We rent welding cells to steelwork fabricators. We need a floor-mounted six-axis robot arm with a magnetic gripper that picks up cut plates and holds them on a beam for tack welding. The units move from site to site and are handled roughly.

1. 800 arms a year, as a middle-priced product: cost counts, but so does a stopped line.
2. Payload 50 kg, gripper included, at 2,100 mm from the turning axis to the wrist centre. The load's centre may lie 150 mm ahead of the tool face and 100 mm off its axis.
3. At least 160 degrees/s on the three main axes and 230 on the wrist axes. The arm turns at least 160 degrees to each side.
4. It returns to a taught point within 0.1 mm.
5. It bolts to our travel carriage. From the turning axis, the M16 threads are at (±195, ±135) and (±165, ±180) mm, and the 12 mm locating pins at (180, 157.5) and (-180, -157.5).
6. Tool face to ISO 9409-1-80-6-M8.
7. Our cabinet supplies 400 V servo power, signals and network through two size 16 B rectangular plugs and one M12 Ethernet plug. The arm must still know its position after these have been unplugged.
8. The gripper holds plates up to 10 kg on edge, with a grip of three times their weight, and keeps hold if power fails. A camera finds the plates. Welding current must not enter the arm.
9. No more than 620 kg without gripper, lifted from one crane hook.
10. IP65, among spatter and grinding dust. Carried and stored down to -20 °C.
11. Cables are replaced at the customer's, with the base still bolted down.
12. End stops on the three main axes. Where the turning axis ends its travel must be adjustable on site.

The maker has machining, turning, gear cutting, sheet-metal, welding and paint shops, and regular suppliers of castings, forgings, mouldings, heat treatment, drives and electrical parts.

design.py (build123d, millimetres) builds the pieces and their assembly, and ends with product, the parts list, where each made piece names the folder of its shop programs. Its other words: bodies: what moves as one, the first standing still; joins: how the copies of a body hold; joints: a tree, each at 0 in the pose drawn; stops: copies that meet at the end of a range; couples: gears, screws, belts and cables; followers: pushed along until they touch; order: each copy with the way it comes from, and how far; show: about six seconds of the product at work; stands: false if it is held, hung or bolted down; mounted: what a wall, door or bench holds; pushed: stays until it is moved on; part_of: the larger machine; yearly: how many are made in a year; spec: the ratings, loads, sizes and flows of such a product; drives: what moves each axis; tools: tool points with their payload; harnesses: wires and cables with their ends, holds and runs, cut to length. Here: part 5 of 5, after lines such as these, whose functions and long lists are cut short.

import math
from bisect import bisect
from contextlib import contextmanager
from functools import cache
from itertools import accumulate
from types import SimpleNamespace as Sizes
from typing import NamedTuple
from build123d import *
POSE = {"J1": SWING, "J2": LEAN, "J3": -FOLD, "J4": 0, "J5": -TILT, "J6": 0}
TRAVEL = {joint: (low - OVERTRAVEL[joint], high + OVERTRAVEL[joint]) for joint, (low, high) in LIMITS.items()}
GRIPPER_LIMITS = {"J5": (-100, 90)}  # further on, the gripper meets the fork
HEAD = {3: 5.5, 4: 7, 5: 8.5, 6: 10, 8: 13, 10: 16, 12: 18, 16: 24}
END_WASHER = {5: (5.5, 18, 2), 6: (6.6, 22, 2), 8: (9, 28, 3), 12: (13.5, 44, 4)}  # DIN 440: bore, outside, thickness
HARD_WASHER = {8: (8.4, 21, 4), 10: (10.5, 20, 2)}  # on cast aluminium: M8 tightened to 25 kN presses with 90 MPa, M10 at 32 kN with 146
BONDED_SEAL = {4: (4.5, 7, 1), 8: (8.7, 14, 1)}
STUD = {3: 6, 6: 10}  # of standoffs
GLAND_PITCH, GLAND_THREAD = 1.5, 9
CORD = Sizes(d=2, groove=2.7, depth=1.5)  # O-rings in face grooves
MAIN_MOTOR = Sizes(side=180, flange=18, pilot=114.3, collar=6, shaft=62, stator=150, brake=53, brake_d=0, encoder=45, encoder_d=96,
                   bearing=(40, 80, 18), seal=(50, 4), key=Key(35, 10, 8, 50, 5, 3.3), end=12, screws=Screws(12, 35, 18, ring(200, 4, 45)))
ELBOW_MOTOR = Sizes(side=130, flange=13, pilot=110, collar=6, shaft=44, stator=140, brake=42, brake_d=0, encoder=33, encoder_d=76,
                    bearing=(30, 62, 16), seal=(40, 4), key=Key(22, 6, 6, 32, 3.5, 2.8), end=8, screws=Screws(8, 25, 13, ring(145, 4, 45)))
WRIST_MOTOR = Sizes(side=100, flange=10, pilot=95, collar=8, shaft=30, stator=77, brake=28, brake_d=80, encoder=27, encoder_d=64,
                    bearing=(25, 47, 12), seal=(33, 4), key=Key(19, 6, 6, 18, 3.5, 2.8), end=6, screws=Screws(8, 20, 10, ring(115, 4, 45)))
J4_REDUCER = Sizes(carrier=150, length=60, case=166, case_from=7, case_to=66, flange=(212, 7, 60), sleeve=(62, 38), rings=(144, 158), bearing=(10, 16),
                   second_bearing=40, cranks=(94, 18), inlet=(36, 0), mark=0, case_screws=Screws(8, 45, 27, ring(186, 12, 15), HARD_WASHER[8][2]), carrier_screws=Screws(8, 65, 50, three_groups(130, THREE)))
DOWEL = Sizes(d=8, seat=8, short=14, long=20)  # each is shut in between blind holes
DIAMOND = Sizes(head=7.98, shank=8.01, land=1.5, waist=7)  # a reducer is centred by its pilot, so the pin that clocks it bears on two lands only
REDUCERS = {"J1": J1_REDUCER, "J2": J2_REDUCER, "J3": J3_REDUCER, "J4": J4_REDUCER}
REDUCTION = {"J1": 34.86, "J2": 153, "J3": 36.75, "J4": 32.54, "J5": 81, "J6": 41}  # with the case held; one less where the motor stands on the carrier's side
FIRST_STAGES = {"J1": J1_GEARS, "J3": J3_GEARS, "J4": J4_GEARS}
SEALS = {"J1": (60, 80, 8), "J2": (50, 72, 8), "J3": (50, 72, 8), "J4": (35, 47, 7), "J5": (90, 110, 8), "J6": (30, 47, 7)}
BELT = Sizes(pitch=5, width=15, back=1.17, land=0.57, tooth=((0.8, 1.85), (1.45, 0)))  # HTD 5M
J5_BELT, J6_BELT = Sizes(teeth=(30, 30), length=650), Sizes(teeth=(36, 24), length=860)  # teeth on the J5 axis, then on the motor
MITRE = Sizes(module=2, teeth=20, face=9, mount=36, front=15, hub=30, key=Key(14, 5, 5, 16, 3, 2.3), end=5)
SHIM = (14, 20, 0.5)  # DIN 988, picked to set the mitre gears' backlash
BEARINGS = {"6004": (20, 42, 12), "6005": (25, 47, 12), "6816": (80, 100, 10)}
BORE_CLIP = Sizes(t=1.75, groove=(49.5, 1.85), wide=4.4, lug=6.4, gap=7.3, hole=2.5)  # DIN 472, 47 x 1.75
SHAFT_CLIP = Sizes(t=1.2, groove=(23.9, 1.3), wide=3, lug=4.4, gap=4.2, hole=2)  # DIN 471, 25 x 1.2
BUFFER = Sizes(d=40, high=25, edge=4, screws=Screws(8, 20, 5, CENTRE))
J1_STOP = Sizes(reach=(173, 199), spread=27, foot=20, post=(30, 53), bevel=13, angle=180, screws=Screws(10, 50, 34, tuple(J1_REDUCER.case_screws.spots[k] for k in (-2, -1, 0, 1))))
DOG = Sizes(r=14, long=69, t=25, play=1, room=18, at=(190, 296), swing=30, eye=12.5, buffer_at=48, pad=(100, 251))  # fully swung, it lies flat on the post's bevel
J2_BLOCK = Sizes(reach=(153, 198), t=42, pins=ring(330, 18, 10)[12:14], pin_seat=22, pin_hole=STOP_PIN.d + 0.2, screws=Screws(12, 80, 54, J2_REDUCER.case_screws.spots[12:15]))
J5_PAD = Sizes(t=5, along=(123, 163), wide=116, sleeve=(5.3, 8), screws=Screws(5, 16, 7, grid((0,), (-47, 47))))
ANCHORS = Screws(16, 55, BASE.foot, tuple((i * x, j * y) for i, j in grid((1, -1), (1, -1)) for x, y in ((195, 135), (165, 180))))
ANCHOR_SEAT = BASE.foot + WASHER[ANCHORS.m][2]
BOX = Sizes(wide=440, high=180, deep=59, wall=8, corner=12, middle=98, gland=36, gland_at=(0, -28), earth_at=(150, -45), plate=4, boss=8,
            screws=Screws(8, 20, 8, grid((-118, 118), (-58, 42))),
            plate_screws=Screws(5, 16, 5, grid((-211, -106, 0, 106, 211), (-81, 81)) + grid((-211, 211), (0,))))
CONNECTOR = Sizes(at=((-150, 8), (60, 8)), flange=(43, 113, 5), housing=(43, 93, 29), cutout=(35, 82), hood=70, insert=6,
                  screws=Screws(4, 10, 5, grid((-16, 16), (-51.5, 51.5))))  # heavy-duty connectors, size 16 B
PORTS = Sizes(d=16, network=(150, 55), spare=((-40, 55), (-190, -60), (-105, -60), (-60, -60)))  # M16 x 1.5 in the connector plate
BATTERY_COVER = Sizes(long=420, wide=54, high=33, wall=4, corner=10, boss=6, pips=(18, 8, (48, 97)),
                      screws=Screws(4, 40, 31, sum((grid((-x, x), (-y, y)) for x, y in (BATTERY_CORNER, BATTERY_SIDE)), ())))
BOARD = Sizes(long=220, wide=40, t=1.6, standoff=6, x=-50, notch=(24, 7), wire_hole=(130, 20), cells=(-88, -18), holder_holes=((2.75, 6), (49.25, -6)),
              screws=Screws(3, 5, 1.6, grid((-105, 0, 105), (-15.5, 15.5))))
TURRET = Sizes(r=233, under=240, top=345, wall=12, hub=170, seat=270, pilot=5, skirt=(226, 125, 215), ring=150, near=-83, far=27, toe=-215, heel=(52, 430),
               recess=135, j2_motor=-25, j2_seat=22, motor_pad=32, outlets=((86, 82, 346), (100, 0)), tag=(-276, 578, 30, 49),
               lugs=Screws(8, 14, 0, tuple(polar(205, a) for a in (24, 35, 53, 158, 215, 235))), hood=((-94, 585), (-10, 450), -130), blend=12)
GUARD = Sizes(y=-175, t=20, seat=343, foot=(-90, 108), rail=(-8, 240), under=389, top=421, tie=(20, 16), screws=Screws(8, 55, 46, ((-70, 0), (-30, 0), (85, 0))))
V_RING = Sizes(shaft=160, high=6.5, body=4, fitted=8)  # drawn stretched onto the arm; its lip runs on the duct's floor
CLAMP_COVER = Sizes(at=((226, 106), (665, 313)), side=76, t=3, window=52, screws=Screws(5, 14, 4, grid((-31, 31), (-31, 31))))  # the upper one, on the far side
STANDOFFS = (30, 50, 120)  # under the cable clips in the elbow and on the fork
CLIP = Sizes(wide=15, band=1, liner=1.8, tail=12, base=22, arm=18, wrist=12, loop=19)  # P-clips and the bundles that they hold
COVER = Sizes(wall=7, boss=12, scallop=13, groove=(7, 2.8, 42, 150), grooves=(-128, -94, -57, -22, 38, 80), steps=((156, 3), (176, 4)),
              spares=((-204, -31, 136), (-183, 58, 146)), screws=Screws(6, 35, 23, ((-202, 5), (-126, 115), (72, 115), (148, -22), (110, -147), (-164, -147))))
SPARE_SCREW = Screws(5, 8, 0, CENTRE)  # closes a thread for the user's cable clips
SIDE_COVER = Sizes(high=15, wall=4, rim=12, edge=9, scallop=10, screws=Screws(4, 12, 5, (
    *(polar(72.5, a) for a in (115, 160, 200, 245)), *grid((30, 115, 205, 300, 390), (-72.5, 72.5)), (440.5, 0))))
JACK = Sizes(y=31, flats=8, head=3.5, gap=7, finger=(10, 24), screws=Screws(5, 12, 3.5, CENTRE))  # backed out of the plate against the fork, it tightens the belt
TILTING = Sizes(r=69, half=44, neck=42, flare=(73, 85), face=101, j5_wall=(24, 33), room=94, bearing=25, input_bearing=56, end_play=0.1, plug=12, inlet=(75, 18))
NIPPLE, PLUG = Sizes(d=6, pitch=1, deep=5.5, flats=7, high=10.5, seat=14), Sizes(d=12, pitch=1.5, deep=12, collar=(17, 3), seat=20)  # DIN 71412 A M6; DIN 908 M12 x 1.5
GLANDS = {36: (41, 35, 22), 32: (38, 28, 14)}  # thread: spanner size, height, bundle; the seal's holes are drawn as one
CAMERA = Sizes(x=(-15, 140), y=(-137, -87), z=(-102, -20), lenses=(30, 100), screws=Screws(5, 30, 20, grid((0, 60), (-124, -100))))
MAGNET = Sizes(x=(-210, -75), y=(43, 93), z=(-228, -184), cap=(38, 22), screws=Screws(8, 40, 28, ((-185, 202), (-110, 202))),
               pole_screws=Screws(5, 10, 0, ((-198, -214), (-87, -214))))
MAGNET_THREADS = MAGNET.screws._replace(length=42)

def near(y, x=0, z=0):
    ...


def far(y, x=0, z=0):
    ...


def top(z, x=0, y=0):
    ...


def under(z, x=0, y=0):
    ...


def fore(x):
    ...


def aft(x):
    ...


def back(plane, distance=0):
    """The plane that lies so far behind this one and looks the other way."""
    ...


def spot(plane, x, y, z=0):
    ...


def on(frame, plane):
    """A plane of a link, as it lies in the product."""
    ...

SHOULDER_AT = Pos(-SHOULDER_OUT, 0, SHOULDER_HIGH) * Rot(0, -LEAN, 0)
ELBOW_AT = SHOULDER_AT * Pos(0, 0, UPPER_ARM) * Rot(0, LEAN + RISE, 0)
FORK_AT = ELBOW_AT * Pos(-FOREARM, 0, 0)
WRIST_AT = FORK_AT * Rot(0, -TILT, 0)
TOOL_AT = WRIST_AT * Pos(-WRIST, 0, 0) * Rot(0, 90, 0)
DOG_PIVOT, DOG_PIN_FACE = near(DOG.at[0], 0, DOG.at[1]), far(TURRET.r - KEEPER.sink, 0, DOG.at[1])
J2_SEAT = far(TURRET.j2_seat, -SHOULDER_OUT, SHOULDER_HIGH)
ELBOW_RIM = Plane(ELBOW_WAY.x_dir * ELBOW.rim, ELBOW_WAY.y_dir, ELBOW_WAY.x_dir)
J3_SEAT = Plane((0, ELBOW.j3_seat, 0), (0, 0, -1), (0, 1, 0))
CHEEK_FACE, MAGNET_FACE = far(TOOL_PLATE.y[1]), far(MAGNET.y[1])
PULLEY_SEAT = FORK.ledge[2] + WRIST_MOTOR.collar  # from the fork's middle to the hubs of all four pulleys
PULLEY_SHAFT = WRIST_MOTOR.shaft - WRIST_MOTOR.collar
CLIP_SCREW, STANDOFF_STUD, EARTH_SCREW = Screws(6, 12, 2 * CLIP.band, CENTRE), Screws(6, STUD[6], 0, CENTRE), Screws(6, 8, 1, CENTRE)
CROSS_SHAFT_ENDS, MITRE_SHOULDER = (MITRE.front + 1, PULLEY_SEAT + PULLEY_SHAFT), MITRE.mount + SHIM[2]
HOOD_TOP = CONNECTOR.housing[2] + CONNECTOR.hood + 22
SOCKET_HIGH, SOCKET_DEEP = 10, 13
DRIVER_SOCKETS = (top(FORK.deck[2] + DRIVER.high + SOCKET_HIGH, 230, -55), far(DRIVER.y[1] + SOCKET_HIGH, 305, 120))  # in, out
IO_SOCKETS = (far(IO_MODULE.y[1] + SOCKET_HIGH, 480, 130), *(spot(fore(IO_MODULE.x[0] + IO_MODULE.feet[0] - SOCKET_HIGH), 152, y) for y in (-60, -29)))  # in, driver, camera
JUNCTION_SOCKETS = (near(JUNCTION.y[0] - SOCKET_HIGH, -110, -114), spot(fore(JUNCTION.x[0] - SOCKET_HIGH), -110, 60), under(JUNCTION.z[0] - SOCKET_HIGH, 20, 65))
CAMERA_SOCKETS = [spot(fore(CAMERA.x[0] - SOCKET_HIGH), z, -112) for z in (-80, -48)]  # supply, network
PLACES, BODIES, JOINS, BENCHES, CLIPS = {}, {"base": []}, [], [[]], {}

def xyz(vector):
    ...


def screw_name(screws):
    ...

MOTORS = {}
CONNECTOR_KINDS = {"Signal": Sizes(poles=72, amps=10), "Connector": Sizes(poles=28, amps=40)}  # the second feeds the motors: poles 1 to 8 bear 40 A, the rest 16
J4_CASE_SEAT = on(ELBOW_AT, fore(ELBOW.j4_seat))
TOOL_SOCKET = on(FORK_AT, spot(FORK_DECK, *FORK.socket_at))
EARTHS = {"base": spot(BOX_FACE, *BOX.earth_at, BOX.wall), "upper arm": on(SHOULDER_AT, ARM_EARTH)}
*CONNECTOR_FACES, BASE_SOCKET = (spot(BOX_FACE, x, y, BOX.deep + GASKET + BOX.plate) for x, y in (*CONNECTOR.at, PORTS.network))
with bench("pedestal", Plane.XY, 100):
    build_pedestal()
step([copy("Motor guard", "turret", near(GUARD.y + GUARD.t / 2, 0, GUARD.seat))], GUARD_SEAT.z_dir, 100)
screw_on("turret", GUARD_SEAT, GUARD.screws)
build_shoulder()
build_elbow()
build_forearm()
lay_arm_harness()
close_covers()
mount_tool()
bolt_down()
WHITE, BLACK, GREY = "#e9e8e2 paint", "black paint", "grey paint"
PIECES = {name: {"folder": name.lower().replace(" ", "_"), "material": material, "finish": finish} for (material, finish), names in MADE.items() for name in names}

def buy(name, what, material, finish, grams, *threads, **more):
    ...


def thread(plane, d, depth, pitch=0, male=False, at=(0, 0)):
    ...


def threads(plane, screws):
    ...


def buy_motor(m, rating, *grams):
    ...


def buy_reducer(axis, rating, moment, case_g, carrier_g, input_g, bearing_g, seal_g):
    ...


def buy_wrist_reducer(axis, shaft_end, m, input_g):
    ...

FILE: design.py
def buy_standard_parts():
    for name in PLACES:
        kind, _, size = name.rpartition(" ")
        if standard := {"Screw": "ISO4762 {}", "Washer": "ISO7089 {}", "Dowel": "ISO2338 {}", "O-ring": f"ORING {{}}x{CORD.d}"}.get(kind):
            PIECES[name] = {"bought": standard.format(size)}
    buy(f"Diamond pin {DOWEL.d}x{DOWEL.short}", f"diamond locating pin {DOWEL.d} x {DOWEL.short}, shank m6, head {DIAMOND.head}, hardened steel", "hardened steel", "bright steel", DOWEL.short / 3)
    PIECES["Earth screw"] = {"bought": f"ISO4762 M{EARTH_SCREW.m}x{EARTH_SCREW.length}"}
    PIECES["Jack screw"] = {"bought": f"ISO4017 M{JACK.screws.m}x{JACK.screws.length}"}
    # The anchor screws go on into the travel carriage; they are drawn down to the sole
    buy("Anchor screw", f"socket head screw M{ANCHORS.m}, class 12.9", "steel", "blackened steel", 120, thread(Plane.XY, ANCHORS.m, ANCHOR_SEAT, male=True), hosted=True)
    for screws in (*(r.case_screws for r in REDUCERS.values()), J1_STOP.screws, J2_BLOCK.screws, CLAMP_COVER.screws, COVER.screws, SPARE_SCREW):
        PIECES[screw_name(screws)]["finish"] = WHITE  # their heads are painted with the arm
    for screws in (BOX.plate_screws, CONNECTOR.screws, BATTERY_COVER.screws, SIDE_COVER.screws, GUARD.screws):
        PIECES[screw_name(screws)]["finish"] = "zinc steel"
    for race, small_g, thin_g in (("inner", 22, 55), ("outer", 47, 95)):  # the cross shaft's bearings lie on the dry side of its seal; the open ones run in the mitre gears' grease
        buy(f"Bearing 6004 {race} ring", "ball bearing 6004-2RS, 20 x 42 x 12, sealed on both sides, greased for life", "bearing steel", "steel", small_g)
        PIECES[f"Bearing 6005 {race} ring"] = {"bought": "BEARING 6005"}
        buy(f"Bearing 6816 {race} ring", "ball bearing 6816, 80 x 100 x 10", "bearing steel", "steel", thin_g)
    for shaft, d, wide in SEALS.values():
        buy(f"Lip seal {shaft}x{d}", f"rotary shaft seal {shaft} x {d} x {wide}, type A, fkm", "rubber", "black rubber", (d * d - shaft * shaft) * wide / 600)
    for key in (MAIN_MOTOR.key, ELBOW_MOTOR.key, WRIST_MOTOR.key, MITRE.key):
        buy(f"Key {key.b}x{key.h}x{key.length}", f"parallel key DIN6885 A {key.b} x {key.h} x {key.length}, steel C45", "steel C45", "bright steel", key.b * key.h * key.length / 133)
    for m, (_, d, t) in END_WASHER.items():
        buy(f"End washer M{m}", f"large washer DIN440 M{m}, {d} x {t}, zinc steel", "steel", "zinc steel", d * d * t / 180)
    for m, (bore_d, d, t) in BONDED_SEAL.items():
        buy(f"Bonded seal M{m}", f"bonded sealing washer M{m}, {bore_d} x {d} x {t}, zinc steel with nbr lip", "steel", "zinc steel", d * d * t / 300)
    for (m, (bore_d, d, t)), standard in zip(HARD_WASHER.items(), ("DIN7349", "DIN125")):
        buy(f"Hard washer M{m}", f"hardened washer {standard} M{m}, {bore_d} x {d} x {t}, 300 HV", "steel", WHITE if m == J4_REDUCER.case_screws.m else "zinc steel", d * d * t / 200)
    buy("Pad sleeve", "steel spacer sleeve {} x {} x {}".format(*J5_PAD.sleeve, J5_PAD.t), "steel", "zinc steel", 1.1)
    buy("Shim ring", "shim ring DIN988 {} x {} x {}".format(*SHIM), "steel", "bright steel", 0.6)
    for name, standard, d, clip, grams in (("Shaft circlip", 471, BEARINGS["6005"][0], SHAFT_CLIP, 1.8), ("Bore circlip", 472, BEARINGS["6005"][1], BORE_CLIP, 6.5)):
        buy(name, "{} DIN {} {} x {}, groove {} x {}".format(name.lower(), standard, d, clip.t, *clip.groove), "spring steel", "blackened spring steel", grams, flexible=True)
    for m, high in ((BOARD.screws.m, BOARD.standoff), *((STANDOFF_STUD.m, high) for high in STANDOFFS)):
        buy(f"Standoff M{m}x{high}", f"steel spacer bolt M{m} x {high}, male-female", "steel", "zinc steel", HEAD[m] ** 2 * high / 150,
            thread(Plane.XY, m, STUD[m], male=True), thread(top(high), m, min(2 * m, 0.75 * high)))
    for bundle in (CLIP.base, CLIP.arm, CLIP.wrist, CLIP.loop):
        buy(f"P-clip {bundle}", f"rubber-lined cable clip DIN3016, {bundle} x {CLIP.wide}", "zinc steel", "zinc steel", 0.8 * bundle)
    for d in GLANDS:
        buy(f"Split gland M{d}", f"split cable gland M{d} x {GLAND_PITCH} with slit multi-wire seal, nylon, IP66", "PA6", "black plastic", d, thread(Plane.XY, d, GLAND_THREAD, GLAND_PITCH, True))
    buy("Cable entry", "split cable entry frame with slit grommet, nylon, IP66", "PA6", "white plastic", 45)
    buy("Blanking plug", f"blanking plug M{PORTS.d} x {GLAND_PITCH} with O-ring, nickel-plated brass", "brass", "nickel", 18, thread(Plane.XY, PORTS.d, GLAND_THREAD, GLAND_PITCH, True))
    buy("Buffer", f"stop buffer {BUFFER.d} x {BUFFER.high}, polyurethane rubber 90 Shore A on a steel plate, for a screw M{BUFFER.screws.m}", "rubber", "grey rubber", 55)
    buy("V-ring", f"V-ring seal VL-{V_RING.shaft}, nbr", "rubber", "black rubber", 20)
    buy("Grease nipple", "cone grease nipple M6 x 1", "steel", "zinc steel", 3, thread(Plane.XY, NIPPLE.d, NIPPLE.deep, NIPPLE.pitch, True))
    buy("Grease plug", "screw plug DIN908 M12x1.5, steel, hexagon socket 6, with captive sealing ring", "steel", "zinc steel", 14, thread(Plane.XY, PLUG.d, PLUG.deep, PLUG.pitch, True))
    for axis, belt in (("J5", J5_BELT), ("J6", J6_BELT)):
        buy(f"{axis} belt", f"timing belt round-tooth {BELT.pitch} mm, {BELT.width} wide, endless, {belt.length} long", "rubber", "black rubber", belt.length / 17, flexible=True)
        for kind, flanges, teeth in zip(("Pulley", "Motor pulley"), ("two flanges", "one flange"), belt.teeth):
            buy(f"{kind} {teeth}", f"timing pulley HTD 5M, {teeth} teeth, {BELT.width} mm belt, {flanges}, bore {WRIST_MOTOR.key.shaft}, keyway", "aluminium 6061", "aluminium", teeth**2 / 10)
    buy("Mitre gear", f"mitre bevel gear, module {MITRE.module}, {MITRE.teeth} teeth, bore {MITRE.key.shaft}, keyway, case-hardened, ground hub", "hardened steel", "blackened steel", 105)


def buy_fittings():
    for kind, poles in zip(CONNECTOR_KINDS, ("72 poles + PE, 10 A 250 V", "modular, 2 x 4 poles 40 A 830 V and 20 poles 16 A 500 V + PE")):
        for part, material, finish, grams in (("housing", "aluminium", GREY, 190), ("insert", "PC", "grey plastic", 160), ("hood", "aluminium", GREY, 330)):
            buy(f"{kind} {part}", f"heavy-duty connector size 16 B, {poles}, with hood and gland", material, finish, grams)
    buy("Network socket", "panel feed-through M12 Y-coded, 8 poles, screened, Ethernet and 24 V 6 A, M16 x 1.5", "brass", "nickel", 36, thread(Plane.XY, PORTS.d, SOCKET_DEEP, GLAND_PITCH, True))
    buy("Camera", "3D camera 24 V 10 W, Ethernet, IP65", "aluminium", BLACK, 900, threads(top(CAMERA.z[1]), CAMERA.screws))
    buy("Junction box", "junction box with M12 sockets, 24 V 4 A, IP65", "aluminium", GREY, 750)
    # The gripper is rated for plates up to 10 kg: on edge, friction holds a fifth of the pull, three times their weight. The 50 kg are the arm's.
    buy("Magnet", "electro-permanent holding magnet 24 V 48 W, 1500 N", "steel", WHITE, 2200, threads(MAGNET_FACE, MAGNET_THREADS), threads(near(MAGNET.y[0]), MAGNET.pole_screws))
    buy("Magnet driver", "magnet driver 24 V 3 A, with the supply looped through, IP65", "aluminium", BLACK, 750)
    buy("IO module", "Ethernet I/O module with a switch port, 24 V 4 A, IP65", "aluminium", BLACK, 850)


buy_motor(MAIN_MOTOR, "7.5 kW, 23.9 N m", 5200, 8900, 3400, 400, 500, 6, 5100)
buy_motor(ELBOW_MOTOR, "3.5 kW, 11.1 N m", 2900, 4200, 2600, 200, 200, 5, 2700)
buy_motor(WRIST_MOTOR, "1 kW, 3.2 N m", 1500, 900, 800, 150, 80, 3, 730)
buy_reducer("J1", 1960, 8820, 16500, 35000, 4500, 1100, 90)
buy_reducer("J2", 3140, 7050, 14500, 28000, 1800, 950, 80)
buy_reducer("J3", 1176, 3920, 4950, 12700, 1700, 300, 45)
buy_reducer("J4", 490, 1760, 6300, 5200, 1100, 480, 45)
buy_wrist_reducer("J5", top(PULLEY_SEAT + PULLEY_SHAFT), WRIST_MOTOR.end, 150)
buy_wrist_reducer("J6", under(CROSS_SHAFT_ENDS[0]), MITRE.end, 410)
buy_standard_parts()
buy_fittings()

LINKS = ("base", "turret", "upper arm", "elbow", "forearm", "wrist", "flange")
AXES = {"J1": top(TURRET.seat), "J2": back(J2_SEAT), "J3": on(ELBOW_AT, J3_SEAT), "J4": J4_CASE_SEAT, "J5": on(FORK_AT, far(0)), "J6": on(WRIST_AT, fore(-TILTING.face))}
RATINGS = {"J1": (1960, 4900, 180), "J2": (3080, 7840, 180), "J3": (1170, 2940, 185), "J4": (230, 660, 260), "J5": (214, 610, 260), "J6": (150, 450, 360)}
JOINTS, COUPLES = [], []


def hinge(name, link, moves, at, axis, **more):
    JOINTS.append({"name": name, "type": "hinge", "on": link, "moves": moves, "at": xyz(at.origin), "axis": xyz(axis.z_dir), **more})


def geared(body_name, link, at, axis, drive, between, **how):
    """A shaft of a drive train, which follows the one nearer the joint."""
    hinge(body_name, link, body_name, at, axis)
    COUPLES.append({"follows": body_name, "drive": drive, "between": between, **how})


# The ranges are the bare arm's, from buffer to buffer; the controller keeps the limits within them. J4 and J6 make two turns, and have no stops.
# The gripper, like any wide tool, meets the fork before J5 reaches its ends: the limits that the controller is given with it stand under "tools".
for (joint, line), carrier, carried in zip(AXES.items(), LINKS, LINKS[1:]):
    hinge(joint, carrier, carried, line, line, range=[limit - POSE[joint] for limit in TRAVEL[joint]])
hinge("J1 dog", "turret", "J1 dog", DOG_PIVOT, DOG_PIVOT, range=[-DOG.swing, DOG.swing], holds_by="load")  # it hangs by its weight until the stop block swings it onto a buffer
DOG_BUFFERS = [("J1 stop dog-1", f"Buffer-{k}") for k in (4, 3)]
MEETING = {"J1": DOG_BUFFERS, "J1 dog": DOG_BUFFERS, "J2": [("J2 stop block-1", f"Buffer-{k}") for k in (2, 1)],
           "J3": [("Elbow housing-1", f"Buffer-{k}") for k in (5, 6)], "J5": [("Nose ring-1", f"J5 stop pad-{k}") for k in (1, 2)]}
STOPS = [{"joint": joint["name"], "at": at, "between": list(pair)} for joint in JOINTS for at, pair in zip(joint["range"], MEETING.get(joint["name"], ()))]
for joint, carrier, output, sense in (("J1", "turret", "carrier", 1), ("J3", "elbow", "carrier", 1), ("J4", "elbow", "case", -1)):
    pinion_teeth, gear_teeth = FIRST_STAGES[joint].teeth
    geared(f"{joint} gear", carrier, AXES[joint], AXES[joint], joint, [f"{joint} reducer input-1", f"{joint} reducer {output}-1"], ratio=sense * (REDUCTION[joint] - 1), unit=True)
    geared(f"{joint} rotor", carrier, MOTORS[joint].face, AXES[joint], f"{joint} gear", [f"{joint} pinion-1", f"{joint} centre gear-1"], ratio=-gear_teeth / pinion_teeth)
geared("J2 rotor", "turret", AXES["J2"], AXES["J2"], "J2", ["J2 reducer input-1", "J2 reducer case-1"], ratio=1 - REDUCTION["J2"], unit=True)
geared("J5 input", "forearm", AXES["J5"], AXES["J5"], "J5", ["J5 reducer input-1", "J5 reducer output-1"], ratio=REDUCTION["J5"], unit=True)
geared("J5 rotor", "forearm", MOTORS["J5"].face, AXES["J5"], "J5 input", ["Motor pulley 30-1", "Pulley 30-1"], belt="J5 belt-1")
geared("J6 input", "wrist", AXES["J6"], AXES["J6"], "J6", ["J6 reducer input-1", "J6 reducer output-1"], ratio=REDUCTION["J6"], unit=True)
geared("cross shaft", "wrist", AXES["J5"], AXES["J5"], "J6 input", ["Mitre gear-2", "Mitre gear-1"], ratio=1)
geared("J6 rotor", "forearm", MOTORS["J6"].face, AXES["J5"], "cross shaft", ["Motor pulley 24-1", "Pulley 36-1"], belt="J6 belt-1")

# ---------------------------------------------------------------- wiring
# The controller stands in its own cabinet, with the mains breaker, the amplifiers, the fused 5 V and 24 V outputs and the contactors that its stop button opens.
#   Power connector:  400 V three-phase from one amplifier to each motor (J1, J2 16 A, peak 48; J3 7.5 A, peak 22; J4 to J6 2.2 A, peak 6.5),
#                     J1 and J2 on its 40 A contacts, the others on 16 A ones, and earth to each motor, the upper arm, the box and the network socket.
#   Signal connector: a screened 5 V 0.1 A pair and a screened serial pair to each encoder, each screen on its own pin; 24 V 3.5 A, fused at 4 A, to the fork;
#                     and, in the row furthest from the encoders, 24 V from one output to each brake (0.9 A at most).
#   Network socket:   two screened Ethernet pairs to the fork. Their screens run from shell to shell, and are earthed at the base.
#   Battery board:    3.6 V through a diode and a resistor to each encoder and back, so that it keeps its count with the floor cables off.
#   On the fork:      the I/O module switches the magnet driver, and passes the network on to the camera. The driver's four cores take the magnet's
#                     pulses (2 A) and the camera's 24 V (0.4 A) to the junction box. They and the camera's two pairs cross J5 and J6 in a loop.
# Every wire and jacket in the arm is insulated for 600 V. Across the joints the cores lie loose in sleeves, so that each twists by itself,
# and the clips are closed with the joint in the middle of its range.
ROBOT_WIRE, SHELL = "PTFE flex 600 V", "shell"
MOTOR_WIRES = {"J1": ("4 mm2", 16), "J2": ("4 mm2", 16), "J3": ("2.5 mm2", 7.5), "J4": ("0.75 mm2", 2.2), "J5": ("0.75 mm2", 2.2), "J6": ("0.75 mm2", 2.2)}
PLUGS = {"J1": {"exit": (-1, 0, 0)}, "J3": {"exit": xyz(Plane(ELBOW_AT).z_dir)}, "J6": {"after": MOTORS["J6"].frame}}  # J6 is plugged before it goes into the fork
ROUND_PLUGS, FLAT_PLUGS, HYBRID = ("M23 6", "M12 8"), ("Mini-Fit 2x3", "Micro-Fit 2x4"), {"amps": 6, "mm2": 0.75}
ELBOW_PLUGS = {"tool": "M12 8", "J5 encoder": FLAT_PLUGS[1], "J6 encoder": FLAT_PLUGS[1], "J5 motor": FLAT_PLUGS[0], "J6 motor": FLAT_PLUGS[0]}  # where the wrist harness parts


def plug(copy_name, by, mouth, **more):
    return {"on": copy_name, "by": by, "at": xyz(mouth.origin), "out": xyz(mouth.z_dir), "row": xyz(mouth.y_dir if "exit" in more else mouth.x_dir), **more}


def motor_plugs(axis):
    kinds = FLAT_PLUGS if axis in ("J4", "J5", "J6") else ROUND_PLUGS
    return {f"{axis} {end}": plug(MOTORS[axis].frame, by, mouth, keyed="labelled; the shorter of two like leads reaches only its own motor", **PLUGS.get(axis, {}))
            for end, by, mouth in zip(("motor", "encoder"), kinds, MOTORS[axis].sockets)}


def elbow_plugs(other, sense):
    """One harness's halves of the plug pairs, which lie in a row under the elbow cover."""
    rim = on(ELBOW_AT, ELBOW_RIM)
    return {f"{name} link": {"by": by, "body": "elbow", "mates": f"{other}.{name} link", "at": xyz(spot(rim, 10 + 20 * k, 62, 112).origin), "out": xyz(rim.z_dir * sense),
                             "row": xyz(rim.y_dir), "keyed": "labelled", **(HYBRID if name == "tool" else {})} for k, (name, by) in enumerate(ELBOW_PLUGS.items())}


def held(*names):
    return {name: {"by": CLIPS[name][0], "at": xyz(CLIPS[name][1].origin), "along": xyz(CLIPS[name][1].z_dir), "after": CLIPS[name][0]} for name in names}


def way(frame, *points):
    """Points of a link along which the fitter leads a bundle."""
    return [xyz(on(frame, top(z, x, y)).origin) for x, y, z in points]


def tied(*run):
    return {"via": list(run), "cover": "ties"}


def sleeved(*run):
    return {"via": list(run), "cover": "sleeve"}


def pair(nets, first, first_pins, last, last_pins, amps=0.05, screen="Screen"):
    """A twisted pair; a third pin takes its screen's drain wire."""
    cores = [[net, str(a), str(b), colour, amps * (net != screen)] for net, a, b, colour in zip((*nets, screen), first_pins, last_pins, ("white", "brown", "grey"))]
    return {"kind": f"2x0.14 {'screened ' * (len(cores) > 2)}twisted pair robot cable 600 V", "d": 2.8, "from": first, "to": last, "cores": cores}


def motor_wires(axis, first, before, last):
    size, amps = MOTOR_WIRES[axis]
    poles = [*((f"{axis} {phase}", colour, amps) for phase, colour in zip("UVW", ("red", "white", "black"))), ("PE", "green-yellow", 0)]
    return [[net, f"{first}.{before + pin}", f"{last}.{pin}", f"{size} {ROBOT_WIRE} {colour}", current] for pin, (net, colour, current) in enumerate(poles, 1)]


def brake_wires(axis, first, before, last):
    return [[f"{axis} brake {pole}", f"{first}.{before + pin}", f"{last}.{4 + pin}", f"AWG22 {ROBOT_WIRE} {colour}", 0.9] for pin, pole, colour in ((1, "+24V", "orange"), (2, "0V", "grey"))]


def encoder_cables(axis, first, before, battery, battery_pins, last):
    return [pair((f"{axis} +5V", f"{axis} 0V"), first, range(before + 1, before + 4), last, (1, 2, 3), 0.1),
            pair((f"{axis} D+", f"{axis} D-"), first, range(before + 4, before + 7), last, (4, 5, 6)),
            pair((f"BAT{axis[1]}", "GND"), battery, battery_pins, last, (7, 8), 0.001)]


def tool_wires(first, pins, last):
    return [[net, f"{first}.{a}", f"{last}.{b}", f"0.75 mm2 {ROBOT_WIRE} {colour}", 3.5] for net, a, b, colour in zip(("Tool +24V", "Tool 0V"), pins, (7, 8), ("brown", "blue"))]


def network_cables(first, last):
    """The screens end on the plugs' shells; pins 5 and 6 stay free."""
    return [pair((f"{line}+", f"{line}-"), first, pins, last, pins, screen="PE") for line, pins in (("TX", (1, 2, SHELL)), ("RX", (3, 4, SHELL)))]


def heavy_duty(kind, part, mouth):
    return plug(f"{kind} housing-1", f"heavy-duty {CONNECTOR_KINDS[kind].poles + 1}", mouth, drawn=f"{kind} {part}-1", amps=CONNECTOR_KINDS[kind].amps, keyed="coding pins")


def arm_harness():
    ends = {name: heavy_duty(kind, "insert", back(face, CONNECTOR.insert - 2)) for name, kind, face in zip(("signal", "power"), CONNECTOR_KINDS, CONNECTOR_FACES)}
    for k, (name, seat, out) in enumerate(zip(("earth", "arm earth"), EARTHS.values(), ((-1, 0, 0), Plane(SHOULDER_AT).z_dir)), 1):
        ends[name] = {"on": f"Earth screw-{k}", "by": "ring M6", "at": xyz(seat.origin), "out": xyz(out), "row": xyz(seat.z_dir)}
    ends["battery"] = {"board": "Battery board-1", "ref": "J1", "fitted_in_place": True}
    ends["network"] = plug("Network socket-2", "M12 8", back(BASE_SOCKET, SOCKET_DEEP), exit=(-1, 0, 0), keyed="Y-coded")
    ends |= elbow_plugs("Wrist", -1)
    wires = [["PE", first, last, f"{size} mm2 {ROBOT_WIRE} green-yellow"] for first, last, size in (("power.29", "earth.1", 4), ("power.25", "arm earth.1", 2.5), ("power.26", f"network.{SHELL} lug", 0.75))]
    wires += tool_wires("signal", (37, 38), "tool link")
    cables = network_cables("network", "tool link")
    for k, axis in enumerate(MOTOR_WIRES):
        link = " link" * (f"{axis} motor" in ELBOW_PLUGS)
        ends |= {} if link else motor_plugs(axis)
        wires += motor_wires(axis, "power", 4 * k, f"{axis} motor{link}") + brake_wires(axis, "signal", 60 + 2 * k, f"{axis} motor{link}")
        cables += encoder_cables(axis, "signal", 6 * k, "battery", (k + 1, k + 7), f"{axis} encoder{link}")
    holds = held("box", "base", "side", "duct", "arm low", "arm high", "elbow in")
    holds["guard"] = {"tie": "Motor guard-1", "at": [GUARD.tie[0], GUARD.y, GUARD.top + 9], "along": [1, 0, 0]}
    runs = [["power", 140, [0, -262, 70], "box"], ["signal", 200, "box"], ["network", 215, "box"], ["power", 140, "earth"], tied("battery", 310, [128, -267, 190], [120, -265, 120], "box"),
            sleeved("box", 690, [40, -140, 50], [125, -40, 30], [100, 85, 30], [-10, 135, 30], [-120, 85, 40], [-125, 15, 60], "base"),
            sleeved("base", 550, [-20, -6, 82], [-6, -9, 160], [-10, -8, 340], [-40, -15, 400], [-105, -40, 404], "side"),
            sleeved("side", 205, [-105, -160, 412], [-50, -175, 425], "guard"), sleeved("guard", 130, "J1 motor"), sleeved("guard", 155, "J1 encoder"),
            sleeved("guard", 325, [55, -170, 460], [0, -150, 500], [-110, -120, 470], "J2 motor"),
            sleeved("guard", 310, [50, -185, 460], [0, -175, 505], [-110, -158, 495], "J2 encoder"),
            sleeved("base", 700, [-10, 6, 80], [7, 7, 160], [8, 8, 340], [0, 45, 400], [-10, 150, 390], [-25, 225, 415], "duct"),
            sleeved("duct", 490, [-105, 255, 585], [-145, 240, 670], *way(SHOULDER_AT, (0, 185, 50), (0, 175, 150)), "arm low"),
            tied("arm low", 470, "arm high"), ["arm low", 385, *way(SHOULDER_AT, (-30, 175, 280), (-55, 175, 230), (-30, 165, 130)), "arm earth"],
            sleeved("arm high", 560, *way(SHOULDER_AT, (0, 270, 780), (0, 265, 850), (0, 200, 870), (0, 60, 870)), *way(ELBOW_AT, (3, 18, 15), (25, 6, 60)), "elbow in"),
            ["elbow in", 195, *way(ELBOW_AT, (115, -10, 30)), "J3 motor"], ["elbow in", 220, *way(ELBOW_AT, (112, -35, 30)), "J3 encoder"],
            tied("elbow in", 235, *way(ELBOW_AT, (95, -30, 90), (45, -90, 75)), "J4 motor"), tied("elbow in", 210, *way(ELBOW_AT, (95, -25, 85), (45, -48, 70)), "J4 encoder"),
            *(["elbow in", 110, f"{name} link"] for name in ELBOW_PLUGS)]
    return {"name": "Arm", "after": "@duct floor", "ends": ends, "holds": holds, "runs": runs, "wires": wires, "cables": cables}


def wrist_harness():
    ends = {"tool": plug("Network socket-1", "M12 8", back(TOOL_SOCKET, SOCKET_DEEP), after="Network socket-1", keyed="Y-coded", **HYBRID), **elbow_plugs("Arm", 1)}
    wires, cables = tool_wires("tool link", (7, 8), "tool"), network_cables("tool link", "tool")
    for axis in ("J5", "J6"):
        ends |= motor_plugs(axis)
        wires += motor_wires(axis, f"{axis} motor link", 0, f"{axis} motor") + brake_wires(axis, f"{axis} motor link", 4, f"{axis} motor")
        cables += encoder_cables(axis, f"{axis} encoder link", 0, f"{axis} encoder link", (7, 8), f"{axis} encoder")
    runs = [*(tied(f"{name} link", 245, *way(on(ELBOW_AT, ELBOW_RIM), (15 + 12 * k, 25, 172), (30 + 8 * k, -8, 110)), "elbow out") for k, name in enumerate(ELBOW_PLUGS)),
            sleeved("elbow out", 690, *way(ELBOW_AT, (-130, 0, 0), (-300, 0, 0)), "fork"),
            tied("fork", 340, *way(FORK_AT, (440, 35, -35), (380, 30, -58), (320, -25, -59), (295, -55, -45)), "J5 motor"),
            tied("fork", 360, *way(FORK_AT, (440, 30, -40), (380, 15, -60), (300, -15, -61), (250, -45, -55)), "J5 encoder"),
            tied("fork", 230, *way(FORK_AT, (445, 40, 20), (400, 58, 42)), "J6 motor"),
            tied("fork", 255, *way(FORK_AT, (445, 40, 5), (400, 68, 35), (350, 65, 44)), "J6 encoder"),
            ["fork", 140, *way(FORK_AT, (445, 15, -20)), "tool"]]
    return {"name": "Wrist", "after": "@forearm", "ends": ends, "holds": held("elbow out", "fork"), "runs": runs, "wires": wires, "cables": cables}


def lead(name, first, last, run, kind="4x0.5 robot cable", d=6, amps=3):
    """A ready-made cable between two units."""
    return {"name": name, "ends": {"a": first, "b": last}, "runs": [["a", *run, "b"]], "cables": [{"kind": kind, "d": d, "from": "a", "to": "b", "amps": amps}]}


def m12(copy_name, frame, mouth, pins=4, **more):
    return plug(copy_name, f"M12 {pins}", on(frame, mouth), keyed="labelled; supply A-coded, network D-coded, hybrid Y-coded", **more)


def floor_end(mouth):
    return {"by": "open", "at": xyz(mouth.origin + (0, -190, -85)), "out": [0, 0.7, 0.7]}


def floor_cable(name, k, kind, d, amps, length):
    hood = CONNECTOR_FACES[k].offset(HOOD_TOP)
    return lead(name, heavy_duty(list(CONNECTOR_KINDS)[k], "hood", hood), floor_end(hood), [length], kind, d, amps)


def wrist_loop():
    """The gripper's two cables cross J5 and J6 in a loop of conduit, from a clip on the fork to a clip on the cheek. It winds once round the nose each way. Both are plugged at each end."""
    ends = {"driver": m12("Magnet driver-1", FORK_AT, DRIVER_SOCKETS[1], exit=xyz(Plane(FORK_AT).z_dir), row=xyz(Plane(FORK_AT).x_dir)), "switch": m12("IO module-1", FORK_AT, IO_SOCKETS[2]),
            "junction": m12("Junction box-1", TOOL_AT, JUNCTION_SOCKETS[1], exit=xyz(Plane(TOOL_AT).z_dir)), "camera": m12("Camera-1", TOOL_AT, CAMERA_SOCKETS[1])}
    runs = [["driver", 185, *way(FORK_AT, (295, -5, 195), (255, -20, 212)), "deck"], ["switch", 190, *way(FORK_AT, (255, -30, 200)), "deck"],
            {"via": ["deck", 1150, *way(FORK_AT, (240, 200, 205), (290, 320, 140), (250, 370, 40), (130, 290, 0), (0, 160, -30), (-60, 90, -90)), "cheek"], "cover": "white conduit 14"},
            ["cheek", 125, "junction"], ["cheek", 280, *way(TOOL_AT, (-135, 20, -72), (-125, -90, -52)), "camera"]]
    cables = [{"kind": "4x0.5 robot cable", "d": 6, "from": "driver", "to": "junction", "amps": 2.4}, {"kind": NETWORK_CABLE, "d": 6, "from": "switch", "to": "camera", "amps": 0.05}]
    return {"name": "Wrist loop", "ends": ends, "holds": held("deck", "cheek"), "runs": runs, "cables": cables}


NETWORK_CABLE = "2x2x0.14 screened twisted pair Ethernet robot cable"
HARNESSES = [
    arm_harness(), wrist_harness(), wrist_loop(),
    floor_cable("Signal cable", 0, "screened hybrid signal and brake cable", 18, 3.5, 220),
    floor_cable("Power cable", 1, "hybrid servo cable", 24, 16, 220),
    lead("Network cable", m12("Network socket-2", BASE_SOCKET, top(SOCKET_HIGH), 8), floor_end(BASE_SOCKET.offset(HOOD_TOP)), [295], NETWORK_CABLE, amps=0.05),
    lead("Module lead", m12("Network socket-1", TOOL_SOCKET, top(SOCKET_HIGH), 8, **HYBRID), m12("IO module-1", FORK_AT, IO_SOCKETS[0], 8, **HYBRID),
         [210, *way(FORK_AT, (425, 60, 185), (470, 95, 160))], "screened hybrid Ethernet and 24 V cable", 7, 3.5),
    lead("Driver lead", m12("IO module-1", FORK_AT, IO_SOCKETS[1]), m12("Magnet driver-1", FORK_AT, DRIVER_SOCKETS[0], exit=xyz(Plane(FORK_AT).x_dir)), [115]),
    lead("Camera lead", m12("Junction box-1", TOOL_AT, JUNCTION_SOCKETS[0]), m12("Camera-1", TOOL_AT, CAMERA_SOCKETS[0]), [140, *way(TOOL_AT, (-115, -80, -95))], amps=0.4),
    lead("Magnet lead", m12("Junction box-1", TOOL_AT, JUNCTION_SOCKETS[2]), plug("Magnet-1", "lead", on(TOOL_AT, spot(aft(MAGNET.x[1]), sum(MAGNET.z) / 2, -sum(MAGNET.y) / 2))), [115], amps=2)]

product = {
    "name": "Six-axis robot arm for a welding line, 50 kg, 2100 mm reach",
    "yearly": 800,
    "pieces": PIECES,
    "bodies": BODIES,
    "joins": JOINS,  # lip seals and dowels are sold with their interference, and drawn at their nominal size
    "joints": JOINTS,
    "couples": COUPLES,
    "stops": STOPS,
    "followers": [{"joint": "J1 dog", "between": ["J1 stop dog-1", "J1 stop block-1"], "pushed": True}],
    "drives": [{"joint": joint, "by": [MOTORS[joint].stator, MOTORS[joint].rotor], "rated": rated, "peak": peak, "speed": speed, "brake": True, **({"with": "J5"} if joint == "J6" else {})}
               for joint, (rated, peak, speed) in RATINGS.items()],
    "tools": [{"on": "Tool flange-1", "at": xyz(TOOL_AT.position), "payload_kg": 50, "limits": GRIPPER_LIMITS}],
    "harnesses": HARNESSES,
    "order": BENCHES[0],
    "show": [
        {"move": {"J1": -25, "J2": 42, "J3": 8, "J5": 34, "J6": -25}, "seconds": 1.3},
        {"move": {"J1": -60, "J2": -10, "J3": -10, "J5": 0, "J6": 0}, "seconds": 1},
        {"move": {"J1": -185, "J2": 28, "J3": -5, "J4": 90, "J5": 40, "J6": 180}, "seconds": 1.9},
        {"move": {joint: 0 for joint in AXES}, "seconds": 1.8}],
    "spec": {"grams": 555000 + 11000, "volts": 400, "mates": [["Tool flange-1", "PCD 80"]]},  # the arm, and an estimate for the gripper with its units
    "stands": False,
    "part_of": "welding line, on whose travel carriage it is bolted",
    "mounted": ["Base-1"]}
